Hand-over after the customer visit: robot vacuum cleaner

The customer is a brand that sells only online, mostly to pet owners in flats with hard floors and low-pile carpet. They want a self-driving cleaner for daily dry dirt and hair, 100,000 a year. Most returns in this trade are for hair wound into the pick-up, dead batteries on arrival and parcel damage.

What they ask for:
- Passes under furniture 95 mm off the floor. At most 340 mm across and 2.5 kg.
- 14.4 V battery, 22 W rated power, two hours' cleaning per charge, full again within six hours.
- At least 0.25 m/s. Crosses square-edged strips 8 mm high.
- At least 600 Pa suction with the inlet closed. Picks up dirt lying 30 mm outside its own outline.
- No hair to cut out of the inlet.
- Holds 0.25 litres or 150 g of dirt, and is emptied without tools or turning the machine over.
- Doesn't drive off stairs. Notices furniture at under 5 N.
- Survives 0.8 m drops in its carton. Owners lift it by the sides with both hands.
- Its electronics must not drain the battery in the warehouse. The owner can change the battery with a screwdriver.
- New top colours each season without new tools.
- IEC 60335-2-2; UN 38.3 for the battery.

It must work with their present accessories: a 19 V, 0.6 A adapter with a 5.5 x 2.1 mm plug, centre positive; a dock with an infrared beacon and two sprung contacts that touch from below, 66 mm apart and 51 mm behind the front edge, the robot's left one negative; and an infrared remote control.

The maker is an appliance firm with a toolroom, plastics moulding, board assembly and final assembly lines. Its regular suppliers cover pressed, bent, turned, headed and die-cast metal, springs, rubber, foam, printed film, extrusions, plating, painting, motors, battery packs and standard hardware.

---

**What the floor asks of it**

I take the mass as 2.1 kg, so 20.6 N. On carpet I allow a rolling resistance of 0.2, which is 4.1 N, or 2.1 N per driven wheel. The harder case is the 8 mm strip. The parcel and the owner's hands load the shell more than cleaning does.

**Mouth, bin and balance**

A round body can turn on the spot out of any corner it has entered, so I put two driven wheels near the middle and a caster at the nose.

The first choice is the pick-up. A bristle roller lifts more from carpet, but it is the part that winds up hair, and at about 35 mm across it would not fit in the 31 mm between battery and duct. I use a plain mouth, 17 x 72 mm, with a rubber scraper behind it that ends 0.5 mm off the floor. Two side brushes feed it. Their tips sweep a 73 mm radius about centres 177 mm apart, which leaves 31 mm unswept between them, and the mouth covers that.

The bin could be a drawer in the tail, but then the dirt would have to travel the length of the machine. Directly over the duct, the bin is reached in about 23 mm of height, and it lifts out by a handle under a push-to-open lid. A rubber flap shuts its mouth.

The battery could go in the tail. Moving its 200 g from 69 mm ahead of centre to 100 mm behind would shift the centre of mass back by 16 mm and leave about 1.2 N on the caster. Ahead of the bin, it keeps about 4 N there and 8.2 N on each wheel.

Across the middle stand the 142 mm bin and a wheel unit on each side, reaching 130 mm from the centre. With walls and bumper that makes 308 mm. I don't use the rest of the 340 mm, since the bin is already large enough.

**Wheels that drop and climb**

A wheel could slide vertically, but its guides would sit in the dust. Instead the closed gear case is itself the suspension arm, swinging 22° about the motor's axis. With 52.8 mm from pivot to axle, the wheel drops 20 mm. A spring pulls with 5 N on a 29.5 mm horn: 5 x 29.5 / 52.8 = 2.8 N at the wheel.

The pivot sits low, 28.5 mm up, because forward thrust at the floor tries to lever the arm down. With spring and arm weight counted, that takes about 8 N. The tyre slips at about 0.8 x 8.2 = 6.6 N, so on flat floor the body stays down.

Three spur stages, 12:50, 12:54 and 12:40, give 62.5:1. The 6,000 rpm motor drops to about 85 rpm under load, and on a 66 mm tyre that is 0.29 m/s. Rated torque is 0.11 N m, or 3.3 N of thrust against the 2.1 N needed. Climbing 8 mm takes 8.2 N x 21.5 mm = 0.18 N m per wheel. At the 0.65 A limit the motor gives 0.019 x 0.65 x 62.5 = 0.77 N m before losses, and I count on 0.5. That puts 0.5 / 0.016 = 31 N on the last mesh, about 22 MPa in a 0.8 module tooth 6 mm wide. Acetal yields at about 65 MPa and moist PA6 at about 45, so this peak breaks no tooth; at rated torque only 5 MPa repeat. The 6 mm steel axle turns in two sintered bronze bushes.

The caster's holder is a bowl whose underside slopes at 27°, so it slides up an edge before its roller takes over. The suction frame clears the floor by 9 mm and is bevelled. The brush hubs hang lower, at 6.2 mm, and slope to ride up; their soft arms reach down to 1.3 mm and have to bend. The strip test must include both.

The side brushes use two stages, 20.8:1, for about 190 rpm. They are TPU hubs moulded over nylon tufts.

**Air**

A 42 mm impeller at 15,000 rpm has a tip speed of 33 m/s. Density times speed squared is 1,300 Pa, and a backward-curved wheel turns a little over half of that into pressure, about 700 Pa. I expect 4 litres a second, which is 7 m/s in the 8 x 72 mm duct. The air passes bin, mesh, pleated filter and fan, then crosses the fan motor to cool it and leaves by seven slots. Foam gaskets seal the bin to duct and fan.

**Touching furniture**

The bumper slides back 4 mm and sways 2 mm, on slots flared at 45° so that a side hit also becomes stroke. Each lever spring's 4 N acts at 10.9 mm against 42.9 mm at the tip: 1 N per side, 2 N in all before friction. At full speed, though, the robot carries 0.09 J, and stopping that in 4 mm means 22 N on average. So seven infrared pairs behind the bumper's panes must slow it first. At 0.1 m/s the 0.01 J left is about 4 N over the 2.6 mm that remain after the gate trips.

The dock receiver's cap is the highest point, at 83 mm. It rides on the bumper, so furniture too low for it trips the bumper instead of wedging the robot.

Three drop sensors look down, at the nose and 53 mm ahead of each wheel axle. The nose sensor leads the trailing caster roller by 34 mm, or by 17 mm if the roller is still swung forward. After 20 ms of delay the shorter distance needs about 8 N of braking, against 13 N of grip.

**Making 100,000**

Shells, gear cases, fan housing and chassis are moulded ABS, mostly 1.5 to 3 mm thick, with 1° of draft on walls and 0.6° on ribs. Tall posts are cored from below. The bin is smoked PC, so the dirt shows. Levers and the bumper's guide sleeves are acetal. Axles and the caster stem are cold-headed steel. The bumper's bottom strip is stamped from 1.5 mm stainless steel and tumbled, since fingers lift there. Flat seals are die-cut.

For the top, paint would add a finishing step to the largest visible piece. I cover it with 2 mm PC sheet, printed on its back and die-cut into a ring and a lid face. A new colour is then a new print, with the button moulded to match.

Motors, switches, latch, filter and a 4-cell, 3,100 mAh pack are bought.

**Leads, assembly, service**

One main board lies across the front. The motors, and the switches and sensors that don't sit on it, have plug-in leads to it. The wheel leads leave 15.5 mm from the pivot, so the full swing moves them only 6 mm. Forks hold the leads from the tail.

Wheel arms, brush drives, fan, bumper, bin and top are built on the bench. The chassis takes the drives from above, then the fan, levers and board. The bumper slides on from the front, and six screws from below close the top shell. The battery goes in last, under a door with two screws, and its plug is reached through the same opening.

A rocker switch cuts the pack off from everything, the charger included.

**Check against the brief**

- Size: met by the body, 308 wide and 309 long against 340, 83 high against 95; only the soft bristles reach past it. Mass: met, 2.1 kg estimated against 2.5.
- Voltage: met, 4 x 3.6 V = 14.4 V. Rated power: 22 W is what I allow; the input has to be measured against it.
- Two hours: to be tested. With 2,600 mAh cells, 37.4 Wh / 22 W would be only 1.7 h. The pack has 3,100 mAh cells: 44.6 Wh / 22 W = 2.03 h, so close that a run at 22 W must confirm it.
- Charging: to be tested. 3.1 / 0.6 = 5.2 h, and the taper brings that to about 6 h, so a full charge has to be timed.
- Speed: met, 0.29 m/s against 0.25. 8 mm strip: torque suffices; grip to be tested. From rest the edge needs 21.5 / 25 = 0.86 against my 0.8, so the firmware must back off and take it at a run: the missing 0.06 x 16.4 N, over the first millimetre, is 0.001 J of the 0.09 J that the robot carries.
- Suction: about 700 Pa, to be tested.
- Reach: met only at the two front corners, where the bristles sweep 40 mm past the bumper. Beyond the robot's full width they reach about 7 mm, so along a wall it must drive close: missed there. For 30 mm the bristles would need a 96 mm radius, cross each other and run under the tyres; will the buyer accept 7 mm?
- Pick-up: to be tested, on low-pile carpet above all, where no roller loosens the hair.
- Hair: met at the inlet, where nothing turns. It can still collect on the side brushes, which come off with one screw each.
- Bin: met, about 0.29 litres against 0.25, lifted out by hand.
- Stairs: to be tested forwards. Nothing looks down behind, so the firmware must reverse only over ground just covered.
- Contact under 5 N: to be tested, and only after the infrared has slowed the robot. Black or clear furniture that it misses would take the 22 N. That stays open: 0.09 J / 5 N asks for 18 mm of stroke, not 4.
- Carton drops: not shown. The carton isn't in the model yet; its cushions have to be worked out, then tested from 0.8 m.
- Lifting: to be tested. The bumper's bottom strip hooks under chassis lugs. At 10 N an end, 2.8 mm of ABS would see about 43 MPa at the edge of the last screw's hole, close to what it bears. In 1.5 mm stainless steel it is 10 N x 15.3 mm / 1.7 mm3, about 90 MPa, or 150 at the hole's edge, against a yield point of 210. With the bumper pushed fully aside, one lug would lap a plain strip by only 0.5 mm, and the machine could drop on a foot. So a tab at each end reaches 2.5 mm further in, and 3 mm stay lapped. The chassis' rim is set in there to make room, since more width would eat into the brushes' 7 mm.
- Storage: with the rocker off, only the pack's own protection board still draws on the cells. Its supplier has to state that current before this counts as met. The price is that the rocker must be on to charge, and the clock stops while it is off. The quick-start card in the box must say both.
- Battery change: met, two screws. Colours: met, by a new print. Adapter: met, 5.5 x 2.1 mm socket, centre positive. Dock contacts: met, 66 mm apart, 51 mm behind the front edge, left one negative. Homing on the beacon and the remote control: to be tested.
- IEC 60335-2-2 and UN 38.3: to be tested.

The life of the fan motor's brushes is unknown and needs an endurance run.

Open points, not yet in the model below:
- Holding up its release: the buyer's answer on reach, the bumper's stroke, and the carton.

design.py (build123d, millimetres) builds the pieces and their assembly, and ends with product, the parts list, where each made piece names the folder of its shop programs. Its other words: bodies: what moves as one, the first standing still; joins: how the copies of a body hold; joints: a tree, each at 0 in the pose drawn; after: joints that move first; holds_by: the pair that keeps a setting, or hand, or load; stops: copies that meet at the end of a range; couples: gears, screws, belts and cables; followers: pushed along until they touch; rolls: how it runs on the floor; springs: their two ends; cables: drawn only; order: each copy with the way it comes from, and how far; show: about six seconds of the product at work; comes_out: pulls right out; along: threaded on before the wire is fixed; bends: pressed aside as the other moves; limbs: a latch, tab or flap that bends as part of its piece; yearly: how many are made in a year; spec: the ratings, loads, sizes and flows of such a product; drives: what moves each axis; tools: tool points with their payload. Part 1 of 4:

FILE: design.py
"""Robot vacuum cleaner: round body, two sprung drive wheels, two side brushes, suction inlet, lift-out bin. The nose points to -x."""
import math

from build123d import *


ADD, CUT, KEEP = Mode.ADD, Mode.SUBTRACT, Mode.INTERSECT
LEFT, RIGHT = SIDES = (-1, 1)
ORIGIN = [(0, 0)]

# Mouldings and their screws
PLATE = 3  # belly, ceiling and lid
WALL = 2.4
THIN = 1.8
DRAFT = 1
RIB_DRAFT = 0.6
COVE, RIB_COVE = 0.9, 0.5  # radii of inside corners: between walls, and at ribs and seats
SHUT_DRAFT = 3.2  # at edges where the two halves of a mould shut on each other
PILOT, CLEAR, BOSS = 2.3, 3.2, 6  # for 2.9 tapping screws
SMALL_PILOT, SMALL_CLEAR, SMALL_BOSS = 1.7, 2.4, 4.4  # for 2.2 tapping screws
PRESS, TIGHT = 0.06, 0.99  # interference in acetal and nylon, and of bushes; a plain pin's hole in ABS, over its size
GROOVED = 0.015  # a grooved pin holds by its raised edges, so its hole is only this much smaller

# Top shell
BODY_R = 152
SKIRT_Z, SKIRT_WALL = 27, 2.8
TOP_Z = 76
SHOULDER_R = 12.5
SHELL_END_X = 5
LIP_X, LIP_R, LIP_Z, LIP_TOP = 0.3, 148.3, 38, 72.8  # the lip that closes the gap behind the bumper, and leaves it room to sway
LIP_ROOT_R, LIP_ROOT_L, LIP_EDGE = 149.9, 2.4, 1
CEILING_R = 139
PANEL_R, PANEL_T = 137, 2
PLATE_Z = TOP_Z - PANEL_T
CEILING_Z = PLATE_Z - PLATE
TRIM_R, TRIM_FLAT = 96.4, -78.9
TUB_R, TUB_FLAT, TUB_DRAFT = 90.3, -73.3, 8
TRIM_STUD, TRIM_STUD_D = (93.6, 0), 4  # the thick peg that places the trim ring
TRIM_PEGS, TRIM_PEG_D, TRIM_PEG_L, TRIM_SLOT = [(0, 93.6), (0, -93.6)], 2, 1.1, 3.2
DECK_Z = 69
VENTS, VENT_ANGLE, VENT_STEP, VENT_W, VENT_H, VENT_Z = 7, 38, 3, 3.8, 23, 51.5
SOCKET_ANGLE, SOCKET_W, SOCKET_H, SOCKET_Z = 71, 11.5, 15, 36.5
SOCKET_TABS, SOCKET_TAB_Z = (-11.5, -7.5), 45  # the centre pin's tab, which is plus, and the sleeve's
BUTTON_X, BUTTON_W, BUTTON_STROKE, BUTTON_FREE, BUTTON_FLANGE = -94.5, 21.6, 0.25, 0.5, 1.2
CASE_SCREWS, CASE_JOINT_Z = [(-72.5, 110.5), (26, 138), (124, 48)], 58

# Lid
LID_R, LID_FLAT, LID_T, LID_FACE_T = 89.4, -72.3, PLATE, PANEL_T
LID_Z = TOP_Z - LID_FACE_T - LID_T
LID_OPEN = 90
HINGE_X, HINGE_Y, HINGE_Z = -87, 44.6, 65
CRANK_R, CRANK_W, CRANK_T = 23, 7.8, 7.6
HINGE_PIN, HINGE_PIN_L, LUG = 3, 18, (CRANK_W / 2 + 0.45, CRANK_W / 2 + 3)
LATCH_X, LATCH_W, LATCH_SEAT_Z = 67, 8, 65
STRIKE_W, STRIKE_T, STRIKE_BARB, STRIKE_NECK = 4, 2, 0.7, 3.5
CRANK_RIBS, SLOT_BEVEL = (-62, -44, -26, -8), 1.2
TENON = (CRANK_R - 4.5, CRANK_R + 3)

# Bumper, about its own centre
BUMPER_X, BUMPER_R, BUMPER_WALL = -3, 154, 2.6
BUMPER_Z, BUMPER_TOP, BUMPER_KNEE = 26.5, 76.8, 63.5
BUMPER_END, BUMPER_STROKE, BUMPER_SWAY = 3, 4, 2
CREASE_R, FLANGE_R = 145.7, 139.6
NOSE_X, NOSE_R, NOSE_BLEND = -140.5, 12.2, 14
CAP_D, CAP_TOP, CAP_SPIGOT, LENS_D, LENS_H = 18, 83, 13, 16.6, 4
MIRROR_R, PIPE_D, PIPE_Z = 3.4, 4, 59.6
PANE_STEP, PANE_T, PANE_Z, PANE_TOP = 55.5, 1.5, 45.5, 63
PANE_APEX, PANE_FLARE = -36, 35  # a pane's ends lie on this wedge, so that the slides leave their rebates
PANE_ANGLES = (-PANE_STEP, 0, PANE_STEP)
PANE_GATE = (-135.1, 64, 58.9)  # the end of a pip on the pane's inner face, over the sensors' mask, which takes the gate
BAND_ANGLE, BAND_R, BAND_T, BAND_Z, BAND_TOP = 82.8, 152.7, 1.5, 31.5, 42.5
STRIP_R, STRIP_T = 146.5, 1.5
STRIP_TAB, STRIP_NICHE = (80.5, 144, 10), (79.9, 141.3, 15.8)  # a tab at each end, and its room in the chassis' rim: angle from the nose, inner face and width
STRIP_SCREW_R, STRIP_SCREW_ANGLES, STRIP_BOSS_TOP = 149.7, (15, 50, 76), 35.5
GUIDE, TONGUE_Z, TONGUE_W = (-122, 53), 64, 16.4
SLEEVE_D, SLEEVE_FLANGE, SLEEVE_T, SLEEVE_POST, RUN = 6, 13, 1.2, 8.4, 0.15
SLEEVE_H = WALL + 2 * RUN
UPPER_LUG, LOWER_LUG, LUG_Z = (80.7, 149.1, 12), (85, 151, 7), BUMPER_Z + 2 * RUN  # angle from the nose, reach and width
EYE_BOARD_R, EYE_BOARD_Z, EYE_BOARD_ANGLE = (139.8, 149.2), 52.4, 78
EYE_SCREW_R, EYE_SCREW_ANGLES = 145.8, (12, 72)
EYE_PLUG = (-134.5, -12)
EYE_ANGLES, EYE_R, EYE_APART = range(-63, 64, 21), 147.2, 1.3  # seven infrared pairs
MASK_R, MASK_H, MASK_T, TUNNEL_W = (143.4, 150.7), 3.2, 1.5, 3.1

# Bumper levers
LEVER_PIVOT, LEVER_Z = (-131.4, 28), 38.7
LEVER_TIP_ANGLE, LEVER_TIP_R = 28.5, 2.5
LEVER_EYE, LEVER_STOP, LEVER_SPRING_Z = (-125.4, 18), (-136, 36), LEVER_Z + WALL / 2
GATE, FLAG_W, FLAG_LAP = (-119.5, 8), 4, 0.65  # the flag laps the beam by this, so 1.4 mm at the tip trips the gate
LEVER_SPRING_D, LEVER_SPRING_WIRE, SPRING_EYE = 8.6, 0.7, 1.8

# Chassis
BELLY_Z, BELLY_R = 11, 124
FLOOR_Z, ROOT_Z = BELLY_Z + PLATE, BELLY_Z + PLATE / 2
RIM_R, RIM_Z = 144, 24
FLOOR_EDGE, FLOOR_RIM = (BELLY_R - 0.6, FLOOR_Z, 6), (RIM_R - 2.6, 22.7)  # where the floor starts and ends its rise
ROOT_R, CROSS_R = WALL / 2, 2  # walls and posts are rounded into the floor, and ribs where they cross
WELL_TOP, FRONT_WALL_TOP, FRONT_WALL_ANGLES, REAR_WALL_TOP, REAR_WALL_ANGLES = 63, 34.5, (98, 262), 66, (-76, 27)
WELL_RIBS = [((58.6, -31), (62, -31)), ((56, 53.6), (62, 56))]  # from the bin's well to the exhaust chamber
RIBS = {  # by their height
    48: [((31, -72.5), (123, -72.5)), ((68, -96), (106, -96)), ((68, -126), (68, -31)), ((92, -110), (92, -72.5)), ((115, -72.5), (115, -31)), ((68, 83), (68, 126))],
    20: [((x0, side * y0), (x1, side * y1)) for side in SIDES for x0, y0, x1, y1 in ((-82.6, 38, -82.6, 75), (-122, 53, -57, 53), (-57, 36, -57, 80))]}
GAP_Y, LANE_X = 77.4, -35  # the wires' ways: between bin well and hood, and behind the main board
WIRE_FORKS, FORK_SLOT, FORK_Z = [(LANE_X, -38, 0), (LANE_X, 38, 0), (49.5, -GAP_Y, 90), (53, 97, 0)], 1.8, (49.6, 58)  # place and turn
INLET_X, INLET_W, CHIMNEY_X, THROAT_Z, CHIMNEY_Z = (-44, -27), 72, (-19, -11), 25, 29.8  # 4 litres a second rise through the chimney at 7 m/s
NOZZLE_SCREW, NOZZLE_T, NOZZLE_CUP, NOZZLE_CUP_D, NOZZLE_RISE = (-38, 43), 2, 1.9, 7.2, 10
SCRAPER_T, SCRAPER_FLANGE, SCRAPER_Z = 1, 2.4, 0.5
BATTERY_X, BATTERY_W, BATTERY_L, BATTERY_ROOF = -69, 37, 69, 52.4
DOOR_W, DOOR_L, DOOR_T, DOOR_SCREW_Y, DOOR_CUP, DOOR_CUP_D = 41, 96, 1.8, 43, 2.5, 8.6
CONTACT, CONTACT_W, CONTACT_T, CONTACT_TAB, CONTACT_FOLD, CONTACT_BEND = (-106, 33), 15, 0.38, 4, 3, 0.4
ROCKER, ROCKER_Z = (92, -52), 17
DROP_R, DROP_ANGLES, DROP_Z, DROP_L, DROP_W, DROP_EAR, DROP_T, DROP_CHAMBER = 136.6, (-70.5, 0, 70.5), 27, 14, 6.5, 11, 1, 3.4
DROP_H, DROP_LENS_X, DROP_LENS_Z, DROP_LENS_D, DROP_LENS_R, DROP_STOP = 6.5, 2.7, -5.3, 4.2, 3.3, 3.4
DROP_END, DROP_KEY_L, DROP_KEY_W, DROP_KEY_PLAY = -DROP_L / 2 - 1.6, 1.1, 2, 0.1
EXHAUST_WALLS, EXHAUST_TOP = [((62, -31), (139.4, -31)), ((62, 56), (62, 72)), ((62, 72), (88.5, 117.4))], 66  # the fan motor stands between them, in the stream

# Main board and its plugs (place of the mouth, way that they face; the battery's hangs under the board)
BOARD_X, BOARD_W, BOARD_Z, BOARD_T = (-124, -42), 80, 57, 1.6
BOARD_POST, BOARD_STUD = (-97, 23), (-68, 31)
PLUGS = {
    "battery": (-60.5, 1, 180), "switch": (BOARD_X[1], -10, 0), "fan": (BOARD_X[1], -19, 0), "socket": (BOARD_X[1], 14, 0),
    "left lift": (BOARD_X[1], -26.5, 0), "right lift": (BOARD_X[1], 26.5, 0),
    "left wheel": (-51, -BOARD_W / 2, -90), "right wheel": (-51, BOARD_W / 2, 90),
    "left brush": (-105, -BOARD_W / 2, -90), "right brush": (-105, BOARD_W / 2, 90),
    "left drop": (-114, -BOARD_W / 2, -90), "right drop": (-114, BOARD_W / 2, 90),
    "bumper": (BOARD_X[0], 23, 180), "nose drop": (BOARD_X[0], -19, 180), "dock": (BOARD_X[0], -27.7, 180)}
PLUG_Z, BATTERY_PLUG_Z = 61, 53.8

# Gears (module, teeth)
PINION, SHIFT, BACKLASH = 12, 0.3, 0.1
STAGE_1, STAGE_2, STAGE_3, BRUSH_STAGE = (0.5, 50), (0.5, 54), (0.8, 40), (0.5, 60)
PIN_1 = STAGE_1[0] * (PINION + STAGE_1[1]) / 2
PIN_2 = PIN_1 + STAGE_2[0] * (PINION + STAGE_2[1]) / 2
ARM_L = PIN_2 + STAGE_3[0] * (PINION + STAGE_3[1]) / 2
BRUSH_L = PIN_1 + BRUSH_STAGE[0] * (PINION + BRUSH_STAGE[1]) / 2
LAYER_1, LAYER_2, LAYER_3 = 3.5, 7.5, 12  # where each wheel starts, from the motor's face
FIRST_W, SECOND_W, WEB_T = 3.5, 4, 1.8
GEAR_PIN, PIN_Z, PIN_ROOM = 2, 0.9, 0.8  # the pins may be 0.5 over their length
WHEEL_PIN_L, BRUSH_PIN_L, PINION_Z, MOTOR_SHAFT_L = 20, 14, 2.7, 7.3
MOTOR_SHAFT, MOTOR_BOSS, MOTOR_SCREWS, MOTOR_THREAD_L, CASE_FLOOR = 2, 6.4, [(0, 8.5), (0, -8.5)], 4, 2
SHAFT_D, SHAFT_L, HEX_AF, HEX_L, SHAFT_THREAD = 5.96, 33, 5, 7.5, 2.5
THREAD_L, TAP_DRILL, TAP_HOLE_L = 6, 2.05, 7
COLLAR_D, COLLAR_Z, LEAD_IN = 7.6, (5.7, 6.7), 0.4

# Wheel arms, from the motor's face outward
PIVOT_X, PIVOT_Z, ARM_Y, WHEEL_R, DROOP = -45, 28.5, 84, 33, 22  # the pivot lies as low as the motor allows, so that the tyre slips before its thrust lifts the body
ARM_TILT = math.degrees(math.asin((WHEEL_R - PIVOT_Z) / ARM_L))
ARM_R, ARM_DEPTH = (16, 19), 19
ARM_SCREWS = [(-8, 0), (40.5, 15.2), (40.5, -15.2)]
JOURNAL_D, PIVOT_PIN = 28.4, 4
HORN_R, HORN_TIP, HORN_PEG = 29.5, 4, 4
HORN = (-HORN_R * math.sin(math.radians(DROOP / 2 - ARM_TILT)), HORN_R * math.cos(math.radians(DROOP / 2 - ARM_TILT)))
HORN_SWING, HORN_Z = HORN_R * math.sin(math.radians(DROOP / 2)), PIVOT_Z + HORN_R * math.cos(math.radians(DROOP / 2))
AXLE_Z, WHEEL_Z, WHEEL_W, WHEEL_RIM, LUGS = 1.5, 22.5, 19, 28, 24
HOOD = [(-65, 79), (45, 79), (45, 130), (-33, 130), (-33, 110.5), (-65, 110.5)]
HOOD_WALL, HOOD_TOP, HOOD_CROWN = 2.2, 65.4, 69.6
HOOD_EARS, HOOD_POST, HOOD_SPIGOT = [(-52, 115.5), (50, 110)], (37, 99.5), 2
HOOD_EYE, SPRING_SLOT, WHEEL_SPRING_D, WHEEL_SPRING_WIRE = (27.5, 99.4), (-56, 24.5, 7.2), 6.2, 0.6
LIFT_SWITCH, LIFT_T, LIFT_PITCH, STAKE_D, STAKE_HEAD = (PIVOT_X + HORN_SWING + 8.1, 89), 5.8, 6.5, 1.8, (3, 0.5)

# Side brushes
BRUSH, BRUSH_R, BRUSH_POSE = (-85.5, 88.5), 73, {LEFT: 239, RIGHT: 130}
BRUSH_Z, BRUSH_LINE, BRUSH_DEPTH, BRUSH_CASE_R = 38.5, 60, 12.5, (13, 17.5)
BRUSH_SCREWS, BRUSH_EARS = [(-7.5, 0), (12, 15.8), (12, -15.8)], [(-20.5, 0), (5.5, 21), (5.5, -21)]
BRUSH_SHAFT_Z, SEAL_D, SEAL_T = -5, 9, 1.5
HUB_R, HUB_Z, TUFT_SLOPE, TUFT_ROOT, TUFT_SLEEVE = 11, 8, 8, 6, 30
TUFT_T, TUFT_W, TUFT_SPREAD, TUFT_BENT = 1.5, 3.4, 9.6, 1.45
HUB_SEAT = BRUSH_Z - BRUSH_SHAFT_Z - SHAFT_L
HUB_LOW, HUB_FLOOR, HUB_WELL = 6.2, 1.6, BRUSH_Z - 20

# Caster
CASTER_X, CASTER_TRAIL, CASTER_R, CASTER_ROOF, CASTER_SEAT, CASTER_BOSS = -111.3, 8.5, 19.2, 25.2, 29, 49
CASTER_WAIST, CASTER_RIM, CASTER_WALL, SKID_Z, SKID_R, SKID_SLOPE = 13.5, 17, 1.5, 3.5, 11.5, 27
ROLLER_R, ROLLER_L, ROLLER_PIN, ROLLER_PIN_L, CHEEK_T = 11, 15, 3, 22, 3
STEM_D, STEM_Z, STEM_L, STEM_HEAD, GROOVE_D, GROOVE_W, RING_CORD = 4, 23, 29, (6.5, 1.2), 3.2, 0.9, 0.7
ROLLER_ROOM_X = -STEM_HEAD[0] / 2 - COVE

# Fan, from the motor's face toward the bin
FAN = (83, 27, 41.8)
VOLUTE_TOP, VOLUTE_R, SNOUT_X, SNOUT_H = 22.8, (22.4, 24.4), 30, 16  # a spiral of two arcs: the gap round the impeller grows from 1.2 at the tongue to 5
SCROLL_DEPTH, SCROLL_BACK, SCROLL_WALL = 16, -9, 1.6  # the channel reaches back round the motor's nose: 80 mm2 at the top, 160 at the bottom, 370 in the snout
SCROLL_SCREW_PLACES = ((25.8, 15), (27.1, 160), (28.8, 228))
INTAKE, INTAKE_RIM, INTAKE_Z = (-19, 19, -16, 21), 3.2, 24.35
IMPELLER_R, IMPELLER_EYE, IMPELLER_Z, IMPELLER_T, BLADE_H, BLADES, BLADE_SEAT = 21, 12, 4.8, 1.3, 6.5, 9, 0.4
FAN_MOTOR_D, FAN_SHAFT, FAN_SHAFT_L, FAN_SCREWS, FAN_TAB_X = 27.7, 2.3, 12, [(0, 8), (0, -8)], FAN[0] + 41
CRADLE_X, CRADLE_R, CRADLE_SPAN, CRADLE_W, RING_L = 103, 16.3, 22.5, 10, 12
GASKET_T, TRAY_SEAL_W, TRAY_SPIGOT = 3, 3.3, 4.3  # soft polyurethane foam, squeezed by a quarter to a third

# Bin
BIN = [(-25, 65), (-19, 71), (38, 71), (57, 50)]  # the right half of its outline
BIN_RIM, BIN_TOP, BIN_STEP = 60, 69.6, 31.8
BIN_OUTLET, BIN_WALL, TRAY_Z, TRAY_T, FLAP_T = 30, 1.5, 47, 1.6, 0.3
TRAY_FOOT_Z, TRAY_RIBS = TRAY_Z - GASKET_T - 0.5, [(BIN[0][0] + 4.2, 55, 0), (28, BIN[1][1] - 4.2, 90), (BIN[3][0] - 4.2, 25, 0)]  # place and turn
FILTER_X, FILTER_W, FILTER_L, FILTER_T, MESH_T = 14, 50, 100, 8, 0.5
HOLD_DOWN, PAD_T = (-20.2, 25), 2
CLIP_X, CLIP_T, CLIP_Z, CATCH_Z = (-10, 16), 1.5, 44, 48.5
RECESS, RECESS_Z = (-17, 37, -47.5, 47.5), 62
HANDLE_X, HANDLE_Z, HANDLE_L, HANDLE_W, HANDLE_H, HANDLE_T, HANDLE_PIN = 28, 66, 34, 94, 8, 4.2, 3

# Catalogue parts
SINTERED_BUSH_BORE = 6  # shaft diameter
SINTERED_BUSH_OD = 10  # outside diameter
SINTERED_BUSH_L = 6  # length
SINTERED_BUSH_CH = 0.3  # chamfers
BUSH_D, BUSH_L = SINTERED_BUSH_OD, SINTERED_BUSH_L
TACT_SWITCH_W = 6  # body, both ways
TACT_SWITCH_H = 5  # height of the button's top over the board
TACT_SWITCH_HB = 3.5  # height of the body over the board
TACT_SWITCH_BUTTON = 3.5  # button diameter
TACT_SWITCH_RIM = 5  # height of the button's round part; below H if a square head for a cap stands on it
TACT_SWITCH_SQ = 0.0  # side of the square head, 0 if none
TACT_SWITCH_PX = 8  # terminals apart along x, middle of hole or pad
TACT_SWITCH_PY = 4.5  # terminals apart along y
TACT_SWITCH_LEG = 0.7  # terminal width
TACT_SWITCH_PIN = 0  # terminal length below the board's top, 0 for surface mount
TACT_SWITCH_SPAN = 9  # width over the terminals
ROCKER_SWITCH_L = 21  # rim length, in front of the panel
ROCKER_SWITCH_W = 15  # rim width
ROCKER_SWITCH_RIM = 2  # rim thickness
ROCKER_SWITCH_CUT_L = 19.2  # cut-out length
ROCKER_SWITCH_CUT_W = 13  # cut-out width
ROCKER_SWITCH_PANEL_MIN = 0.8  # thinnest panel
ROCKER_SWITCH_PANEL_MAX = 2.5  # thickest panel
ROCKER_SWITCH_DEPTH = 12.5  # body depth behind the panel's front, without the tabs
ROCKER_SWITCH_TILT = 10  # tilt of the rocker to either side
ROCKER_SWITCH_TAB_W = 4.8  # width of the push-on tabs
ROCKER_SWITCH_TAB_L = 7.5  # length of the tabs
ROCKER_SWITCH_TABS = [[0, 0], [7, 0]]  # tabs' places, x and y


# ---------------------------------------------------------------- sketches and features that many pieces use

def both(*places):
    """Each place on the left side, then each on the right."""
    return [(x, side * y) for side in SIDES for x, y in places]


def polar(r, angle, centre=(0, 0)):
    return centre[0] + r * math.cos(math.radians(angle)), centre[1] + r * math.sin(math.radians(angle))


def round_nose(r, angles):
    """Places at these angles to both sides of the nose."""
    return both(*[polar(r, 180 - angle) for angle in angles])


def lean(height, draft=DRAFT):
    return abs(height) * math.tan(math.radians(draft))


def outline(points, r=0):
    """A polygon; a third number in a point is that corner's radius."""
    with BuildSketch() as sketch:
        Polygon(*[p[:2] for p in points], align=None)
        for p in points:
            if radius := p[2] if len(p) > 2 else r:
                fillet(sketch.vertices().sort_by_distance((*p[:2], 0))[0], radius)
    return sketch.sketch


def rect(x0, x1, y0, y1, r=0):
    return outline([(x0, y0), (x1, y0), (x1, y1), (x0, y1)], r)


def pad(centre, along_x, along_y, r=0):
    x, y = centre
    return rect(x - along_x / 2, x + along_x / 2, y - along_y / 2, y + along_y / 2, r)


def link(a, ra, b, rb):
    """Two circles and the tangents between them."""
    way = math.degrees(math.atan2(b[1] - a[1], b[0] - a[0]))
    spread = math.degrees(math.acos((ra - rb) / math.dist(a, b)))
    with BuildSketch() as sketch:
        with BuildLine():
            tail = ThreePointArc(polar(ra, way + spread, a), polar(ra, way + 180, a), polar(ra, way - spread, a))
            head = ThreePointArc(polar(rb, way - spread, b), polar(rb, way, b), polar(rb, way + spread, b))
            Line(tail @ 1, head @ 0)
            Line(head @ 1, tail @ 0)
        make_face()
    return sketch.sketch


def grown(shape, by):
    with BuildSketch() as sketch:
        add(shape)
        if by:
            offset(amount=by, kind=Kind.INTERSECTION)
    return sketch.sketch


def prism(sketch, root, tip, draft=DRAFT, mode=ADD):
    """The sketch at height root, narrowing by the draft up or down to tip."""
    blocks = extrude(sketch, abs(tip - root), taper=draft, mode=Mode.PRIVATE).solids()
    add([Pos(0, 0, root) * (block if block.center().Z * (tip - root) > 0 else block.mirror(Plane.XY)) for block in blocks], mode=mode)


def tower(sketch, root, tip, draft=RIB_DRAFT, mode=ADD):
    """The same, with the sketch's size at the tip."""
    prism(grown(sketch, lean(tip - root, draft)), root, tip, draft, mode)


def plate(sketch, z0, z1, mode=ADD):
    extrude(Pos(0, 0, z0) * sketch, z1 - z0, dir=(0, 0, 1), mode=mode)


def lathe(points, mode=ADD):
    """A section of (radius, height) points, turned about z."""
    revolve(Plane.XZ * outline(points), Axis.Z, mode=mode)


def pegs(places, root, tip, d, draft=RIB_DRAFT, mode=ADD):
    """Drafted bosses, d across at the tip; cut, they are cored holes."""
    radii = (d / 2 + lean(tip - root, draft), d / 2)
    with Locations(*[(x, y, (root + tip) / 2) for x, y in places]):
        Cone(*(radii if tip > root else radii[::-1]), abs(tip - root), mode=mode)


def discs(places, z0, z1, d, mode=ADD):
    with Locations(*[(x, y, (z0 + z1) / 2) for x, y in places]):
        Cylinder(d / 2, abs(z1 - z0), mode=mode)


def holes(places, z0, z1, d):
    discs(places, z0, z1, d, CUT)


def cove(*heights, r=COVE):
    """Rounds the corners that the last feature has left at these heights."""
    fillet([edge for edge in edges(Select.LAST) for z in heights if all(abs((edge @ t).Z - z) < 0.01 for t in (0, 0.5, 1))], r)


def seat(places, floor, mouth, d):
    """A cored bore for a press fit: it grips over its deepest part, and has a lead-in from there."""
    grip = floor + math.copysign(3, mouth - floor)
    holes(places, floor, grip, d)
    pegs(places, mouth, grip, d + 0.2, DRAFT, CUT)


def lead_in(places, mouth, way, d, depth=LEAD_IN):
    """Bevels the mouth of a bore that runs this way along z."""
    pegs(places, mouth, mouth + way * depth, d - 0.02, 45, CUT)


def pilots(places, floor, mouth, d):
    """Cored holes for tapping screws, d across at the mouth."""
    pegs(places, mouth, floor, d - 2 * lean(mouth - floor, 0.8), 0.8, CUT)


def rod(a, b, d):
    """A cylinder from point to point, for bores across the pull."""
    way = Vector(b) - Vector(a)
    return Solid.make_cylinder(d / 2, way.length, Plane(a, z_dir=way))


def ramp(plan, root, tip, side_view):
    """A drafted block, trimmed to a side view of (x, z) points."""
    with BuildPart() as block:
        prism(plan, root, tip)
        extrude(Plane.XZ * outline(side_view), 200, both=True, mode=KEEP)
    return block.part


def hexagon(across_flats):
    with BuildSketch() as sketch:
        RegularPolygon(across_flats / 2, 6, major_radius=False)
    return sketch.sketch


def teeth(module, count):
    """Involute spur gear, 20 degrees. A pinion has a tooth on +x and is shifted out; a wheel has a gap there and is shifted in."""
    shift, phase = (SHIFT, 0) if count == PINION else (-SHIFT, 0.5)
    pressure, pitch_r = math.radians(20), module * count / 2
    base_r, root_r, tip_r = pitch_r * math.cos(pressure), pitch_r - module * (1.25 - shift), pitch_r + module * (1 + shift)

    def involute(r):
        angle = math.acos(min(1, base_r / r))
        return math.tan(angle) - angle

    def flank(r, tooth, side):
        half = (math.pi / 2 + 2 * shift * math.tan(pressure) - BACKLASH) / count + involute(pitch_r) - involute(r)
        return polar(r, 360 * (tooth + phase) / count + side * math.degrees(half))

    radii, edges = (root_r, (pitch_r + tip_r) / 2 - module / 2, tip_r), []
    for tooth in range(count):
        edges += [Edge.make_three_point_arc(*[flank(r, tooth, -1) for r in radii]), Edge.make_line(flank(tip_r, tooth, -1), flank(tip_r, tooth, 1)),
                  Edge.make_three_point_arc(*[flank(r, tooth, 1) for r in radii[::-1]]), Edge.make_line(flank(root_r, tooth, 1), flank(root_r, tooth + 1, -1))]
    return Face(Wire(edges))


def flat_circle(r, flat):
    """The lid's shape: a circle, cut flat at the front."""
    with BuildSketch() as sketch:
        Circle(r)
        add(rect(-2 * r, flat, -r, r), mode=CUT)
        fillet(sketch.vertices().group_by(Axis.X)[0], 2)
    return sketch.sketch


def nosed(r, nose_r, mode, centre=0, nose_x=NOSE_X):
    """A circle with the receiver's boss added or taken out, and blended in."""
    with BuildSketch() as sketch:
        with Locations((centre, 0)):
            Circle(r)
        with Locations((nose_x, 0)):
            Circle(nose_r, mode=mode)
        fillet([v for v in sketch.vertices() if abs(v.Y) > 1], NOSE_BLEND)
    return sketch.sketch


def button_outline(width):
    half, corner = width / 2, 0.445 * width
    with BuildSketch() as sketch:
        with BuildLine():
            for k in range(4):
                ThreePointArc(polar(corner * 2 ** 0.5, 90 * k - 45), polar(half, 90 * k), polar(corner * 2 ** 0.5, 90 * k + 45))
        make_face()
        fillet(sketch.vertices(), 0.22 * width)
    return sketch.sketch


def bin_outline(grow=0):
    return grown(outline(BIN + [(x, -y) for x, y in BIN[::-1]], 5), grow)


def sector(r0, r1, angle):
    """Part of a ring, to this angle on both sides of the nose."""
    with BuildSketch() as sketch:
        with BuildLine():
            outer, inner = (ThreePointArc(polar(r, 180 - angle), (-r, 0), polar(r, 180 + angle)) for r in (r1, r0))
            Line(outer @ 0, inner @ 0)
            Line(outer @ 1, inner @ 1)
        make_face()
    return sketch.sketch


# ---------------------------------------------------------------- where the units sit

def arm_frame(side):
    return Plane((PIVOT_X, side * ARM_Y, PIVOT_Z), x_dir=Vector(1, 0, 0).rotate(Axis.Y, -ARM_TILT), z_dir=(0, side, 0)).location


def brush_frame(side):
    x, y = polar(-BRUSH_L, BRUSH_LINE, BRUSH)
    return Plane((x, side * y, BRUSH_Z), x_dir=(*polar(1, side * BRUSH_LINE), 0), z_dir=(0, 0, -1)).location


def hub_frame(side):
    return Pos(BRUSH[0], side * BRUSH[1]) * Rot(0, 0, BRUSH_POSE[side])


def lift_frame(side):
    return Plane((LIFT_SWITCH[0], side * LIFT_SWITCH[1], HORN_Z - side * LIFT_T / 2), x_dir=(0, side, 0), z_dir=(0, 0, side)).location


def drop_frame(angle):
    """A drop sensor's ear points along the rim, toward the nose."""
    return Pos(*polar(DROP_R, 180 - angle), DROP_Z) * Rot(0, 0, (90 if angle <= 0 else 270) - angle)


def over_hooks(a, b, beyond):
    """A spring's two ends, which lie so far beyond the middles of its anchors."""
    way = (Vector(b) - Vector(a)).normalized()
    return tuple(Vector(a) - way * beyond[0]), tuple(Vector(b) + way * beyond[1])


def spring_frame(a, b):
    """The first hook stands upright."""
    way = (Vector(b) - Vector(a)).normalized()
    return Plane(a, x_dir=way.cross(Vector(0, 0, 1)).cross(way), z_dir=way).location


def at(frame, x=0, y=0, z=0):
    return list((frame * Pos(x, y, z)).position)


FLIP = Rot(180, 0, 0)
BUMPER_FRAME = Pos(BUMPER_X, 0, 0)
FAN_FRAME = Plane(FAN, x_dir=(0, -1, 0), z_dir=(-1, 0, 0)).location
INTAKE_FACE = Pos(0, 0, INTAKE_Z) * Rot(-DRAFT, 0, 0)  # leans as the bin's wall does
STRIP_SCREWS = round_nose(STRIP_SCREW_R, STRIP_SCREW_ANGLES)
EYE_SCREWS = round_nose(EYE_SCREW_R, EYE_SCREW_ANGLES)
SCROLL_SCREWS = [polar(*place) for place in SCROLL_SCREW_PLACES]
CLAMP_SCREWS = [(CRADLE_X, FAN[1] + side * CRADLE_SPAN) for side in SIDES]
DROP_EARS = [at(drop_frame(angle), DROP_EAR)[:2] for angle in DROP_ANGLES]
DOOR_SCREWS = both((BATTERY_X, DOOR_SCREW_Y))
WHEEL_SPRINGS = [over_hooks((PIVOT_X - HORN_SWING, y, HORN_Z), (x, y, HOOD_TOP - HOOD_WALL / 2), (HORN_PEG / 2 + WHEEL_SPRING_WIRE, 0.1)) for x, y in both(HOOD_EYE)]
LEVER_SPRINGS = [over_hooks((*eye, LEVER_SPRING_Z), (*post, LEVER_SPRING_Z), (0.1, BOSS / 2 + 0.2 + LEVER_SPRING_WIRE)) for eye, post in zip(both(LEVER_EYE), both(BOARD_POST))]
WHEEL_SPRING_L, LEVER_SPRING_L = math.dist(*WHEEL_SPRINGS[0]), math.dist(*LEVER_SPRINGS[0])


# ---------------------------------------------------------------- chassis

def hood_outline(side):
    return outline([(x, side * y) for x, y in HOOD], 3.5)


def wheel_opening(side):
    """The hole through which an arm and its wheel swing down."""
    (front, inner), (rear, _), (_, outer), (step, _), (_, pivot) = HOOD[:5]
    w, arm_end, wheel_side = HOOD_WALL, PIVOT_X + ARM_L + ARM_R[1] + 2, ARM_Y + WHEEL_Z - 1.5
    points = [(front + w, inner + w), (arm_end, inner + w), (arm_end, wheel_side), (rear - w, wheel_side), (rear - w, outer - w), (step + w, outer - w), (step + w, pivot - w), (front + w, pivot - w)]
    with BuildPart() as opening:
        tower(outline([(x, side * y) for x, y in points], 1.3), BELLY_Z - 1, PIVOT_Z)
        tower(pad((PIVOT_X, side * (inner + w + 1.9)), JOURNAL_D + 3, 4, 1), BELLY_Z - 1, PIVOT_Z, SHUT_DRAFT)  # the wall leans round the arm's saddle
    return opening.part


def saddles(side):
    """Bores for the arm's two journals, half in the chassis and half in the hood."""
    inner, pivot = HOOD[0][1], HOOD[4][1]
    return [rod((PIVOT_X, side * (inner - 1.5), PIVOT_Z), (PIVOT_X, side * (inner + HOOD_WALL + 1.5), PIVOT_Z), JOURNAL_D + 0.4),
            rod((PIVOT_X, side * (pivot - HOOD_WALL - 1.5), PIVOT_Z), (PIVOT_X, side * (pivot + 2.6), PIVOT_Z), PIVOT_PIN + 0.2)]


def rear_ring(points, from_x):
    with BuildPart() as ring:
        lathe(points)
        split(bisect_by=Plane.YZ.offset(from_x), keep=Keep.TOP)
    return ring.part


def chassis_posts():
    """Places, height, diameter and pilot hole of the tall screw posts."""
    brush_ears = [at(brush_frame(side), *ear)[:2] for side in SIDES for ear in BRUSH_EARS]
    return [(brush_ears, BRUSH_Z - WALL, BOSS, PILOT), (both(*HOOD_EARS), PIVOT_Z + HOOD_SPIGOT, BOSS, PILOT), (both(HOOD_POST), HOOD_TOP - HOOD_WALL, BOSS, PILOT),
            (CLAMP_SCREWS, FAN[2], BOSS, PILOT), (both(BOARD_POST), BOARD_Z, BOSS, SMALL_PILOT),
            (both(LEVER_PIVOT), LEVER_Z - RUN, SLEEVE_POST, PILOT), (both(GUIDE), TONGUE_Z - RUN, SLEEVE_POST, PILOT)]


def lug_outline(side, lug):
    angle, reach, width = lug
    return Rot(0, 0, 180 - side * angle) * outline([(RIM_R - 1.4, -width / 2), (reach, -width / 2, 1.5), (reach, width / 2, 1.5), (RIM_R - 1.4, width / 2)])


def under_floor(depth):
    """Section of all that lies deeper than this under the floor's face."""
    (r0, z0, bend), (r1, z1) = FLOOR_EDGE, FLOOR_RIM
    return [(0, 0), (BODY_R, 0), (BODY_R, z0 - depth + (z1 - z0) * (BODY_R - r0) / (r1 - r0)), (r0, z0 - depth, bend), (0, z0 - depth)]


def rooted(walls):
    """Each wall or post with its root rounded; the radius runs out just under the floor's face."""
    feet = []
    for wall in walls:
        box = wall.bounding_box()
        with BuildPart() as foot:
            lathe(under_floor(0.1))
            plate(pad(tuple(box.center())[:2], box.size.X + 3 * ROOT_R, box.size.Y + 3 * ROOT_R), 0, TOP_Z, KEEP)
            add(wall)
            fillet(foot.edges(Select.NEW), ROOT_R)
            lathe(under_floor(0.05), CUT)
        feet.append(foot.part)
    return feet


def crossings(edges):
    """The upright inside corners in which walls meet."""
    return [edge for edge in edges if abs((edge % 0.5).Z) > 0.9 and edge.length > 5 and edge.is_interior]


def chassis_dish():
    """The belly, with the flange and the locating lip under the top shell."""
    lip = BODY_R - SKIRT_WALL - 0.3
    with BuildPart() as dish:
        lathe([(0, BELLY_Z), (BELLY_R, BELLY_Z, 8), (RIM_R - 0.8, 21), (RIM_R, RIM_Z), (RIM_R, SKIRT_Z), (RIM_R - 2, SKIRT_Z), (*FLOOR_RIM, ROOT_R), FLOOR_EDGE, (0, FLOOR_Z)])
        add(rear_ring([(RIM_R - 1, RIM_Z), (BODY_R - 1.5, RIM_Z), (BODY_R - 0.2, RIM_Z + 1), (BODY_R - 0.2, SKIRT_Z), (RIM_R - 1, SKIRT_Z)], SHELL_END_X))
        add(rear_ring([(RIM_R - 1, RIM_Z), (lip, RIM_Z), (lip, SKIRT_Z + 3), (lip - 1.6, SKIRT_Z + 3), (lip - 1.7, SKIRT_Z, COVE), (RIM_R - 1, SKIRT_Z)], LIP_X))
        plate(Rot(0, 0, SOCKET_ANGLE) * rect(146, 151, -8, 8), SKIRT_Z, SKIRT_Z + 4, CUT)
        for side in SIDES:
            prism(outline([(x, side * (lip - inward)) for x, inward in ((LIP_X, 1.5), (10, 1.8), (10, 0.5), (LIP_X, 0.2))]), SKIRT_Z, LIP_Z - 0.3, RIB_DRAFT)
            prism(Rot(0, 0, SOCKET_ANGLE) * pad((144.5, side * 5.8), 5, 1.8), SKIRT_Z - 1, SKIRT_Z + 12, RIB_DRAFT)  # seat of the charging socket
            angle, face, width = STRIP_NICHE  # the rim is set in here, so that the strip's tab laps the upper lug deeply
            turn = Rot(0, 0, 180 - side * angle)
            prism(turn * rect(face - 2, RIM_R - 1.1, -width / 2 - 2, width / 2 + 2), 21.4, LUG_Z + WALL, RIB_DRAFT)
            tower(turn * rect(face, 150, -width / 2, width / 2), 15, LUG_Z, mode=CUT)
            plate(lug_outline(side, UPPER_LUG), LUG_Z, LUG_Z + WALL)  # each end of the bumper's strip slides under one lug and on another
            plate(lug_outline(side, LOWER_LUG), BUMPER_Z - STRIP_T - RUN - 2.2, BUMPER_Z - STRIP_T - RUN)
    return dish.part


def chassis_air_way():
    """Suction duct, bin well and cradle of the fan motor."""
    inlet, (throat, back) = INLET_X[0], CHIMNEY_X
    niches, niche = both((sum(CLIP_X) / 2, BIN[1][1])), CLIP_X[1] - CLIP_X[0] + 3
    with BuildPart() as walls:
        tower(bin_outline(2), ROOT_Z, WELL_TOP)
        for place in niches:
            tower(pad(place, niche + 3, 8.8), ROOT_Z, WELL_TOP)
        for a, b in WELL_RIBS:
            prism(link(a, 1, b, 1), ROOT_Z, WELL_TOP, RIB_DRAFT)
        fillet(crossings(walls.edges()), CROSS_R)
        prism(bin_outline(0.5), WELL_TOP, BELLY_Z, RIB_DRAFT, CUT)
        for side in SIDES:  # ribs that hold the bin against the fan's gasket
            tower(pad((BIN[0][0] + 0.3, side * 47), 2.6, 3), ROOT_Z, BIN_RIM - 3)
        prism(bin_outline(0.1), BIN_RIM, BELLY_Z, mode=CUT)
        for place in niches:  # walled room for the clips of the bin's cover
            prism(pad(place, niche, 5.8), WELL_TOP + 1, BELLY_Z, RIB_DRAFT, CUT)
        prism(pad((BIN[3][0], FAN[1]), 12, INTAKE[1] - INTAKE[0] + 2), WELL_TOP + 1, FAN[2] + INTAKE[2] - 0.5, mode=CUT)
        add(ramp(rect(inlet - 6, back + 3.3, -INLET_W / 2 - 3.3, INLET_W / 2 + 3.3), ROOT_Z, CHIMNEY_Z,
                 [(inlet - 5, BELLY_Z), (throat - 3.3, 25.9), (throat - 3, CHIMNEY_Z + 1), (0, CHIMNEY_Z + 1), (0, BELLY_Z)]))
        tower(pad((FAN[0] - SCROLL_BACK + 1, FAN[1]), 1.6, 20), ROOT_Z, FAN[2] - FAN_MOTOR_D / 2 - 2)  # backs the scroll
        for x in (CRADLE_X - CRADLE_W / 2 + 0.7, CRADLE_X + CRADLE_W / 2 - 0.7):
            tower(pad((x, FAN[1]), 1.4, 2 * CRADLE_R + 4), ROOT_Z, FAN[2])
        add(rod((CRADLE_X - CRADLE_W, *FAN[1:]), (CRADLE_X + CRADLE_W, *FAN[1:]), 2 * CRADLE_R), mode=CUT)
    return rooted(walls.solids())


def inner_wall(r0, r1, top, angles):
    """Stands on the chassis' rim, anticlockwise from the first angle to the second; where it stands on the flange, its root is rounded."""
    slope, (start, end) = lean(top - SKIRT_Z, RIB_DRAFT), angles
    with BuildPart() as wall:
        root = [(r1 + 1, SKIRT_Z - 1), (r1 + 1, SKIRT_Z), (r1, SKIRT_Z, COVE)] if r1 > RIM_R else [(r1, SKIRT_Z)]
        lathe([(r0, SKIRT_Z), *root, (r1 - slope, top), (r0 + slope, top)])
        prism(outline([(0, 0), *[polar(200, start + (end - start) * k / 3) for k in range(4)]]), SKIRT_Z, top, RIB_DRAFT, KEEP)
    return wall.part


def exhaust_wall(lines):
    with BuildPart() as wall:
        for a, b in lines:
            prism(link(a, 1.25, b, 1.25), ROOT_Z, EXHAUST_TOP, RIB_DRAFT)
    return wall.part


def chassis_ribs():
    """The inner walls behind the bumper and the shell, the forks that hold the wires, the ribs of the tail and the exhaust chamber."""
    with BuildPart() as ribs:
        for x, y, turn in WIRE_FORKS:
            tower(Pos(x, y) * Rot(0, 0, turn) * pad((0, 0), FORK_SLOT + 7.2, 1.6), ROOT_Z, FORK_Z[1])
            tower(Pos(x, y) * Rot(0, 0, turn) * pad((0, 0), FORK_SLOT, 4), FORK_Z[1], FORK_Z[0], mode=CUT)
        for top, lines in RIBS.items():
            for a, b in lines:
                prism(link(a, 1, b, 1), ROOT_Z, top, RIB_DRAFT)
        add(exhaust_wall(EXHAUST_WALLS[:1]))
        fillet(crossings(ribs.edges()), CROSS_R)
        tower(pad((FAN_TAB_X, EXHAUST_WALLS[0][0][1]), FORK_SLOT, 6), EXHAUST_TOP + 1, 53.3, DRAFT, CUT)  # holds the fan's lead
    return [inner_wall(RIM_R - 2, RIM_R, FRONT_WALL_TOP, FRONT_WALL_ANGLES), inner_wall(RIM_R - 2, RIM_R + 0.8, REAR_WALL_TOP, REAR_WALL_ANGLES),
            *rooted([*ribs.solids(), exhaust_wall(EXHAUST_WALLS[1:])])]


def chassis_seats():
    """Wheel frames, battery box, caster socket, and the seats of brushes, switch and drop sensors."""
    with BuildPart() as frames:
        for side in SIDES:
            tower(hood_outline(side), ROOT_Z, PIVOT_Z)
            prism(pad((HOOD_POST[0], side * 92), 11.6, 21.4, ROOT_R + 0.3), PIVOT_Z, BELLY_Z, RIB_DRAFT, CUT)
        pegs([(CASTER_X, 0)], ROOT_Z, DROP_Z, 2 * CASTER_R + 5.2)
        tower(pad(ROCKER, 31, 25, 4), ROOT_Z, ROCKER_Z + 2, DRAFT)
    with BuildPart() as box:
        prism(pad((BATTERY_X, 0), DOOR_W + 5, DOOR_L + 3.6, 4), ROOT_Z, BELLY_Z + DOOR_T + 2)
        tower(pad((BATTERY_X, 0), BATTERY_W + 5, BATTERY_L + 5, 3), ROOT_Z, BATTERY_ROOF)
        fillet(box.edges(Select.NEW).group_by(Axis.Z)[-1], ROOT_R)
    with BuildPart() as seats:
        add(box.part)
        for side in SIDES:
            tower(pad((PIVOT_X, side * HOOD[4][1]), 11, 3), ROOT_Z, PIVOT_Z)
        pegs([(CASTER_X, 0)], DROP_Z, CASTER_SEAT + 2, STEM_D + 9)
        pegs([(CASTER_X, 0)], CASTER_SEAT, CASTER_BOSS, STEM_D + 4)
        for ends in ((-CASTER_R + 2, CASTER_R + 3, -0.7, 0.7), (-0.7, 0.7, -CASTER_R - 1.5, CASTER_R + 1.5)):  # ribs brace the stem's boss, and tie it to the battery box
            tower(Pos(CASTER_X, 0) * rect(*ends), DROP_Z - 1, CASTER_SEAT + 6)
        pegs(both(BRUSH), ROOT_Z, HUB_WELL + WALL, 2 * HUB_R + 7.4, DRAFT)
        for angle in DROP_ANGLES:
            tower(Rot(0, 0, 180 - angle) * rect(DROP_R - 4.8, RIM_R - 1.6, -DROP_L / 2 - 1.8, DROP_L / 2 + 1.8), ROOT_Z, DROP_Z)
    return [seats.part, *rooted(frames.solids())]


def chassis_bosses():
    with BuildPart() as bosses:
        for places, top, d, _ in chassis_posts():
            pegs(places, ROOT_Z, top, d)
        pegs(both(BOARD_POST), ROOT_Z, LEVER_SPRING_Z - LEVER_SPRING_WIRE / 2 - 0.05, BOSS + 1.4)  # the springs' loops lie on these steps, shut in by the board
        pegs(both(LEVER_STOP), ROOT_Z, LEVER_Z + WALL - 0.2, 2.6)  # while the bumper is off, these keep the levers' flags in their gates
        for place in both(GUIDE):  # fins carry a tongue when it sways
            tower(pad(place, 1.4, TONGUE_W - 1), ROOT_Z, TONGUE_Z - RUN)
        pegs(both(*CASE_SCREWS), ROOT_Z, CASE_JOINT_Z, 9.6)
        pegs(DROP_EARS, ROOT_Z, DROP_Z, SMALL_BOSS + 0.6)
    with BuildPart() as studs:
        pegs(both(BOARD_STUD), BATTERY_ROOF - 1, BOARD_Z, SMALL_BOSS + 0.6)
        pegs(DOOR_SCREWS, ROOT_Z, BELLY_Z + DOOR_T + DOOR_CUP + 1.8, DOOR_CUP_D + 4.4)
        pegs(DOOR_SCREWS, ROOT_Z, 25, BOSS)
        pegs(both(NOZZLE_SCREW), ROOT_Z, BELLY_Z + NOZZLE_CUP + 2, NOZZLE_CUP_D + 3)
        pegs(both(NOZZLE_SCREW), ROOT_Z, BELLY_Z + NOZZLE_CUP + 7, BOSS - 0.6)
    at_rim = bosses.solids().filter_by(lambda post: math.hypot(post.center().X, post.center().Y) > RIM_R - 8)  # the rim's walls brace these
    return [studs.part, *at_rim, *rooted(bosses.solids() - at_rim)]


def suction_duct():
    inlet, (throat, back), below = INLET_X[0], CHIMNEY_X, BELLY_Z - 1
    start = inlet - (throat - inlet) * (BELLY_Z - below) / (THROAT_Z - BELLY_Z)
    with BuildPart() as duct:
        add(ramp(rect(start - 1, back + 0.35, -INLET_W / 2 - 0.35, INLET_W / 2 + 0.35), below, CHIMNEY_Z + 1,
                 [(start, below), (throat - 0.1, THROAT_Z, 2), (throat, CHIMNEY_Z + 2), (0, CHIMNEY_Z + 2), (0, below)]))
        fillet(duct.edges().filter_by(lambda edge: abs((edge % 0.5).Z) > 0.1), COVE)
    return duct.part

def chassis_rooms():
    """All that is open to the floor."""
    below = BELLY_Z - 1
    with BuildPart() as rooms:
        for side in SIDES:
            add([wheel_opening(side), *saddles(side)])
        tower(pad((BATTERY_X, 0), BATTERY_W + 0.8, BATTERY_L + 0.6, 1), below, BATTERY_ROOF - 2)
        cove(BATTERY_ROOF - 2, r=RIB_COVE)
        plate(pad((BATTERY_X, 0), DOOR_W + 0.4, DOOR_L + 0.4, 3.2), below, BELLY_Z + DOOR_T)
        plate(pad((BATTERY_X, DOOR_L / 2), 10, 2.4, 1), below, BELLY_Z + DOOR_T)  # room for a fingernail, and for the vestige of the door's gate
        pegs(DOOR_SCREWS, below, BELLY_Z + DOOR_T + DOOR_CUP, DOOR_CUP_D + 0.5)
        pegs(both(NOZZLE_SCREW), below, BELLY_Z + NOZZLE_CUP, NOZZLE_CUP_D + 0.2)
        discs([(CASTER_X, 0)], below, CASTER_BOSS, STEM_D + 0.2)
        pegs([(CASTER_X, 0)], CASTER_SEAT - 0.1, CASTER_SEAT + 0.5, STEM_D + 0.15, 30)
        pegs([(CASTER_X, 0)], below, CASTER_SEAT, STEM_D + 5.4)
        discs(both(BRUSH), below, HUB_WELL + WALL + 1, BUSH_D + 5)
        add([battery_window(), suction_duct()])
        for places, roof, d, draft in (([(CASTER_X, 0)], CASTER_ROOF, 2 * CASTER_R + 1.6, RIB_DRAFT), (both(BRUSH), HUB_WELL, 2 * HUB_R + 3, DRAFT)):
            pegs(places, below, roof, d, draft)
            cove(roof)
        tower(pad(ROCKER, 26.6, 20.6, 2), below, ROCKER_Z, DRAFT)
        cove(ROCKER_Z)
        plate(pad(ROCKER, ROCKER_SWITCH_CUT_L, ROCKER_SWITCH_CUT_W), below, ROCKER_Z + 3)
        for angle in DROP_ANGLES:
            tower(Rot(0, 0, 180 - angle) * pad((DROP_R, 0), DROP_W + 0.3, DROP_L + 0.3), below, DROP_Z)
        for x, y in both(CONTACT):
            for way in (-1, 1):
                plate(pad((x + way * (CONTACT_W / 2 + 1.1), y), 1.2, CONTACT_TAB + 0.3), below, FLOOR_Z + 0.5)
    return rooms.part


def chassis_cores():
    """Tall posts are cored from below."""
    with BuildPart() as cores:
        for places, top, d, _ in chassis_posts():
            pegs(places, BELLY_Z - 1, top - 11.2, d - 2.8)
        pegs(both(*CASE_SCREWS), BELLY_Z - 1, CASE_JOINT_Z - WALL, 6.4)
        discs(both(*CASE_SCREWS), CASE_JOINT_Z - WALL, CASE_JOINT_Z, CLEAR)
    return cores.part


def make_chassis():
    with BuildPart() as chassis:
        add([*chassis_air_way(), *chassis_ribs(), *chassis_seats(), *chassis_bosses()])
        lathe([(BELLY_R - 0.3, ROOT_Z), (RIM_R - 1.7, 22), (RIM_R - 1, RIM_Z + 1.5), (160, RIM_Z + 1.5), (160, 0), (BELLY_R - 0.3, 0)], CUT)  # trims them to the sloping belly
        add(chassis_dish())
        add(chassis_rooms(), mode=CUT)
        add(chassis_cores(), mode=CUT)
        for places, top, _, pilot in chassis_posts():
            pilots(places, top - 9.7, top, pilot)
        pilots(both(BOARD_STUD), BOARD_Z - 5.6, BOARD_Z, SMALL_PILOT)
        pilots(DROP_EARS, DROP_Z - 6.5, DROP_Z, SMALL_PILOT)
        pilots(DOOR_SCREWS, 23.7, BELLY_Z + DOOR_T + DOOR_CUP, PILOT)
        pilots(both(NOZZLE_SCREW), BELLY_Z + NOZZLE_CUP + 5.6, BELLY_Z + NOZZLE_CUP, SMALL_PILOT)
    return chassis.part


def battery_window():
    """Opens the box's roof to the plug under the main board, so that the pack is changed through its door."""
    with BuildPart() as window:
        prism(pad((BATTERY_X + 2.8, 0), BATTERY_W + 5, 50), BATTERY_ROOF + 1, BATTERY_ROOF - 2.4)
    return window.part


def make_battery_door():
    screws = both((0, DOOR_SCREW_Y))
    with BuildPart() as door:
        plate(pad((0, 0), DOOR_W, DOOR_L, 3), 0, DOOR_T)
        pegs(screws, DOOR_T, DOOR_T + DOOR_CUP, DOOR_CUP_D, DRAFT)  # cups that sink the screws' heads
        pegs(screws, 0, DOOR_CUP, BOSS, DRAFT, CUT)
        holes(screws, 0, DOOR_T + DOOR_CUP, CLEAR)
    return door.part


def make_nozzle():
    """The suction inlet's frame, bevelled all round to ride over an edge, with the ramp that leads the dirt up to the bin."""
    (front, lip), back, half, low, screws = INLET_X, CHIMNEY_X[1] - 0.2, INLET_W / 2, BELLY_Z - NOZZLE_T, both(NOZZLE_SCREW)
    frame, foot = rect(front - 3.5, back + 4, -half - 13, half + 13, 4), lip + SCRAPER_FLANGE + 0.1
    with BuildPart() as nozzle:
        plate(frame, BELLY_Z - 0.5, BELLY_Z)
        prism(frame, BELLY_Z - 0.5, low, 58)
        add(ramp(rect(foot - 1, back, 0.2 - half, half - 0.2), BELLY_Z, BELLY_Z + NOZZLE_RISE + 1, [(foot, low), (foot, BELLY_Z), (back + 0.5, BELLY_Z + NOZZLE_RISE), (back + 0.5, low)]))
        fillet(nozzle.edges(Select.LAST).group_by(Axis.Z)[0].sort_by(Axis.X)[-1], RIB_COVE)
        add(ramp(rect(foot + 2, back - THIN, 2 - half, half - 2), low, BELLY_Z + NOZZLE_RISE, [(foot, low - 1), (foot, low - 0.3), (back + 0.5, low + NOZZLE_RISE - 0.3), (back + 0.5, low - 1)]), mode=CUT)
        fillet(nozzle.edges(Select.LAST).sort_by(Axis.Z)[-1], COVE)
        plate(rect(front, lip, -half, half), low, BELLY_Z, CUT)
        plate(rect(front, foot, -half - SCRAPER_FLANGE - 0.1, half + SCRAPER_FLANGE + 0.1), BELLY_Z - SCRAPER_T, BELLY_Z, CUT)  # takes the scraper's flange
        pegs(screws, BELLY_Z, BELLY_Z + NOZZLE_CUP, NOZZLE_CUP_D, DRAFT)  # cups that locate it and sink the screws' heads
        pegs(screws, low, low + NOZZLE_CUP, SMALL_BOSS + 0.2, DRAFT, CUT)
        holes(screws, low, BELLY_Z + NOZZLE_CUP, SMALL_CLEAR)
    return nozzle.part


def make_scraper():
    """A soft blade behind the mouth, with a skirt on each side, so that all the air sweeps the floor in front."""
    (front, lip), half, wall = INLET_X, INLET_W / 2 - 0.05, SCRAPER_T + 0.2
    with BuildPart() as scraper:
        plate(rect(front, lip + SCRAPER_FLANGE, -half - SCRAPER_FLANGE, half + SCRAPER_FLANGE), BELLY_Z - SCRAPER_T, BELLY_Z)
        prism(rect(front - 3, lip - 0.05, -half, half, 2), BELLY_Z, SCRAPER_Z)
        prism(grown(rect(front - 6, lip - wall, wall - half, half - wall, 0.8), lean(BELLY_Z - SCRAPER_Z)), SCRAPER_Z, BELLY_Z, mode=CUT)
        extrude(Plane.XZ * outline([(front + 0.1, BELLY_Z), (front + 0.1, BELLY_Z - NOZZLE_T), (front + 6, SCRAPER_Z), (0, SCRAPER_Z), (0, BELLY_Z)]), INLET_W, both=True, mode=KEEP)
    return scraper.part


def gasket(opening):
    with BuildPart() as foam:
        plate(grown(opening, INTAKE_RIM), 0, GASKET_T)
        plate(opening, 0, GASKET_T, CUT)
    return foam.part


def make_inlet_gasket():
    return gasket(rect(*CHIMNEY_X, -INLET_W / 2, INLET_W / 2, 1))


def make_charging_plate(folded=True):
    """Its two tabs pass through the belly and are folded over inside."""
    t, r, land = CONTACT_T, CONTACT_BEND, CONTACT_W / 2 + 0.5
    leg = land + r
    if folded:
        half = [(leg + t, -t, r + t), (leg + t, PLATE + t, r + t), (land - CONTACT_FOLD, PLATE + t), (land - CONTACT_FOLD, PLATE), (leg, PLATE, r), (leg, 0, r)]
    else:
        top = PLATE - r + math.pi / 2 * (r + t / 2) + CONTACT_FOLD
        half = [(leg + t, -t, r + t), (leg + t, top), (leg, top), (leg, 0, r)]
    with BuildPart() as contact:
        plate(pad((0, 0), CONTACT_W, CONTACT_W, 2), -t, 0)
        extrude(Plane.XZ * outline(half + [(-p[0], *p[1:]) for p in half[::-1]]), CONTACT_TAB / 2, both=True)
    return contact.part


def drop_outline():
    return rect(DROP_END, DROP_EAR + 3, -DROP_W / 2 - 1.2, DROP_W / 2 + 1.2, 1.5)


def make_drop_pod():
    """Opaque, with a chamber and a lens for the lamp and for the receiver; the wall between them reaches past the lenses."""
    lenses = [(way * DROP_LENS_X, 0) for way in (-1, 1)]
    with BuildPart() as pod:
        plate(drop_outline(), 0, DROP_T)
        prism(pad((0, 0), DROP_L, DROP_W), 0, -DROP_H)
        key = rect(DROP_END, DROP_END + DROP_KEY_L, -DROP_KEY_W / 2, DROP_KEY_W / 2)
        prism(key, DROP_T, 2 * DROP_T + 0.8)  # keeps the board from turning about its screw, so that the chips stay behind their lenses
        chamfer(pod.edges().group_by(Axis.Z)[-1].filter_by(Axis.X), 0.5)
        for way in (-1, 1):
            prism(pad((way * (DROP_CHAMBER - 0.2), 0), 5.2, DROP_W - 2.3), DROP_T, DROP_LENS_Z + 1, mode=CUT)
        holes(lenses, DROP_LENS_Z, DROP_LENS_Z + 1, DROP_STOP)
        holes(lenses, -DROP_H, DROP_LENS_Z, DROP_LENS_D + 0.06)
        for way in (-1, 1):  # room for the vestige of each lens' gate
            plate(pad((way * (DROP_LENS_X + DROP_LENS_D / 2), 0), 1.4, 2.2, 0.4), -DROP_H, DROP_LENS_Z, CUT)
        holes([(DROP_EAR, 0)], 0, DROP_T, SMALL_CLEAR)
    return pod.part


def make_drop_lens():
    """Its chip lies in the focus, 0.7 off the axis, so that the two beams cross on the floor and part beyond it."""
    r = DROP_STOP / 2 - 0.05
    with BuildPart() as lens:
        with BuildSketch(Plane.XZ):
            with BuildLine():
                dome = RadiusArc((0, DROP_LENS_R - math.sqrt(DROP_LENS_R ** 2 - r ** 2)), (r, 0), DROP_LENS_R)
                Polyline(dome @ 1, (DROP_LENS_D / 2, 0), (DROP_LENS_D / 2, -DROP_T), (0, -DROP_T), dome @ 0)
            make_face()
        revolve(axis=Axis.Z)
    return lens.part


def make_drop_board():
    with BuildPart() as board:
        plate(drop_outline(), 0, DROP_T)
        plate(pad((DROP_END, 0), 2 * (DROP_KEY_L + 3 * DROP_KEY_PLAY), DROP_KEY_W + 2 * DROP_KEY_PLAY, 0.5), 0, DROP_T, CUT)  # takes the pod's key
        holes([(DROP_EAR, 0)], 0, DROP_T, SMALL_CLEAR)
    return board.part


def make_main_board():
    with BuildPart() as board:
        plate(rect(*BOARD_X, -BOARD_W / 2, BOARD_W / 2, 2), 0, BOARD_T)
        holes(both(BOARD_POST, BOARD_STUD), 0, BOARD_T, SMALL_CLEAR)
    return board.part
